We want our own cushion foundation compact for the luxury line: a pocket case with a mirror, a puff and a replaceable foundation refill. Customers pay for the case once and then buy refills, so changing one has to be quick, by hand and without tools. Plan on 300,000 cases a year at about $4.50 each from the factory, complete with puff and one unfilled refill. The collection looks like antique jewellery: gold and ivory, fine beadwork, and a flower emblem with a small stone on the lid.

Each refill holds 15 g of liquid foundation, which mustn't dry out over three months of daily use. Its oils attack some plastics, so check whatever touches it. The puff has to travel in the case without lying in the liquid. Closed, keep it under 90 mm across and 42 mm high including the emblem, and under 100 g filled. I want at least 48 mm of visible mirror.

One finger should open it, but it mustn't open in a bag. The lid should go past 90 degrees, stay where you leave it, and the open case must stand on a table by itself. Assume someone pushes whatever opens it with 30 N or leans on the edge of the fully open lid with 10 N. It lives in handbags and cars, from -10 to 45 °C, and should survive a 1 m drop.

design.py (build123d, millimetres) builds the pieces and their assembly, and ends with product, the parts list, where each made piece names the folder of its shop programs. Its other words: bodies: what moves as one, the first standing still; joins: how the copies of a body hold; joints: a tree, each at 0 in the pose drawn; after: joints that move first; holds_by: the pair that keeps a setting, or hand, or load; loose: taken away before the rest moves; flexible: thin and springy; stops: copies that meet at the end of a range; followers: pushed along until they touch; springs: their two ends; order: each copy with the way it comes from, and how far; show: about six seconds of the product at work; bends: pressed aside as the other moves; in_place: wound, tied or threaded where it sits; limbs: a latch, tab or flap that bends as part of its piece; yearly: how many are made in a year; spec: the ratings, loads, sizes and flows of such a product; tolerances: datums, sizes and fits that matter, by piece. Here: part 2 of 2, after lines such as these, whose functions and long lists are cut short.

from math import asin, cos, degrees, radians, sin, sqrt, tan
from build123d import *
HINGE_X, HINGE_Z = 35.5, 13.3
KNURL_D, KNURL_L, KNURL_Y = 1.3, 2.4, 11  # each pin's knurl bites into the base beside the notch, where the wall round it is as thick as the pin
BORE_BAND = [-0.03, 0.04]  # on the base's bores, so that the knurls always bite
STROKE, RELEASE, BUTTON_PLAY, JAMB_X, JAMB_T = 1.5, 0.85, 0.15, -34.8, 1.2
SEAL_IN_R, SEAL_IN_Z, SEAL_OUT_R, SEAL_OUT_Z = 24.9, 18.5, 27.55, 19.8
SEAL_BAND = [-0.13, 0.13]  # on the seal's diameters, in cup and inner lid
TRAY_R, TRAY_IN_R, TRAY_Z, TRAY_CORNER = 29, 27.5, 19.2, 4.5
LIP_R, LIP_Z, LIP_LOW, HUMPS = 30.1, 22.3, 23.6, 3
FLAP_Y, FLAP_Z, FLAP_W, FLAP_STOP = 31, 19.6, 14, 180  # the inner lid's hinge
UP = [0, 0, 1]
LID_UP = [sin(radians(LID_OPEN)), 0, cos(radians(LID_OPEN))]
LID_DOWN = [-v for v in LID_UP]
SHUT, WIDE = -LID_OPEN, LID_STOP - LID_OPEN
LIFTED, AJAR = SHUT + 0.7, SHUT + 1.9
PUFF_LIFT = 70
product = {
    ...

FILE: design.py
    "order": [
        {"put": ["Base shell-1"]},
        {"put": ["Weight-1"], "from": UP, "travel": 20},
        {"put": ["Button-1"], "path": [[4.5, 0, 0], [0, 0, 15]]},
        {"put": ["Spring-1"], "from": [1, 0, 0], "travel": 10},
        {"put": ["Deck-1"], "from": UP, "travel": 15},  # a thin blade holds the spring back until the seat is behind it
        {"group": "refill", "steps": [
            {"put": ["Refill cup-1"]},
            {"put": ["Sponge-1"], "from": UP, "travel": 20},
            {"put": ["Retaining ring-1"], "from": UP, "travel": 10},
            {"put": ["Inner lid-1"], "from": UP, "travel": 15},
            {"put": ["Refill pin-1"], "from": [-1, 0, 0], "travel": 40}]},
        {"put": ["@refill"], "from": UP, "travel": 25},
        {"group": "puff", "steps": [
            {"put": ["Puff backing-1"]},
            {"put": ["Ribbon-1"], "in_place": "wound"},
            {"put": ["Puff-1"], "from": [0, 0, -1], "travel": 10}]},
        {"put": ["@puff"], "from": UP, "travel": 15},
        {"group": "crest", "steps": [
            {"put": ["Top disc-1"]},
            {"put": ["Flower-1"], "from": LID_UP, "travel": 10},
            {"put": ["Stone-1"], "from": LID_UP, "travel": 5}]},
        {"group": "lid", "steps": [
            {"put": ["Lid shell-1"]},
            {"put": ["Mirror-1"], "from": LID_DOWN, "travel": 15},
            {"put": ["Lid frame-1"], "from": LID_DOWN, "travel": 15},
            {"put": ["Ornament ring-1"], "from": LID_UP, "travel": 10},
            {"put": ["@crest"], "from": LID_UP, "travel": 10}]},
        {"put": ["@lid"], "from": LID_UP, "travel": 30},
        {"put": ["Hinge pin-1"], "from": [0, -1, 0], "travel": 20},
        {"put": ["Hinge pin-2"], "from": [0, 1, 0], "travel": 20},
    ],
    "show": [
        {"move": {"lid": AJAR}, "seconds": 0.7},
        {"move": {"lid": LIFTED, "button": RELEASE}, "seconds": 0.1},  # the hook's bar pushes the catch aside
        {"move": {"lid": SHUT}, "seconds": 0.1},
        {"move": {"button": 0}, "seconds": 0.2},
        {"move": {"button": RELEASE}, "seconds": 0.3},
        {"move": {"button": STROKE, "lid": LIFTED}, "seconds": 0.2},  # the ramps lift the lid
        {"move": {"button": 0, "lid": AJAR}, "seconds": 0.2},  # and the catch, as it springs back, lifts it further
        {"move": {"lid": WIDE}, "seconds": 0.9},
        {"move": {"puff": PUFF_LIFT}, "seconds": 0.7},
        {"move": {"inner lid": FLAP_STOP}, "seconds": 0.9},
        {"move": {"puff": 0}, "seconds": 0.6},
        {"move": {"puff": PUFF_LIFT}, "seconds": 0.5},
        {"move": {"inner lid": 0}, "seconds": 0.7},
        {"move": {"puff": 0}, "seconds": 0.5},
    ],
    "tolerances": {
        "Base shell": {"features": [{"at": [HINGE_X, side * (KNURL_Y - KNURL_L / 2), HINGE_Z], "size": BORE_BAND} for side in (-1, 1)]},
        "Refill cup": {"features": [{"at": [r, 0, SEAL_IN_Z - 0.2], "size": SEAL_BAND} for r in (SEAL_IN_R, SEAL_OUT_R)]},
        "Inner lid": {"features": [{"at": [TRAY_R, 0, LIP_Z - 0.5], "size": SEAL_BAND}]},  # its groove is gauged by the wall round it, which shrinks with it
    },
    "spec": {"grams": 75, "use": "handheld, pocket", "celsius": [-10, 45], "drop_mm": 1000, "loads": [{"joint": "button", "newtons": 30}, {"joint": "lid", "newtons": 10}]},  # with a dry sponge
}
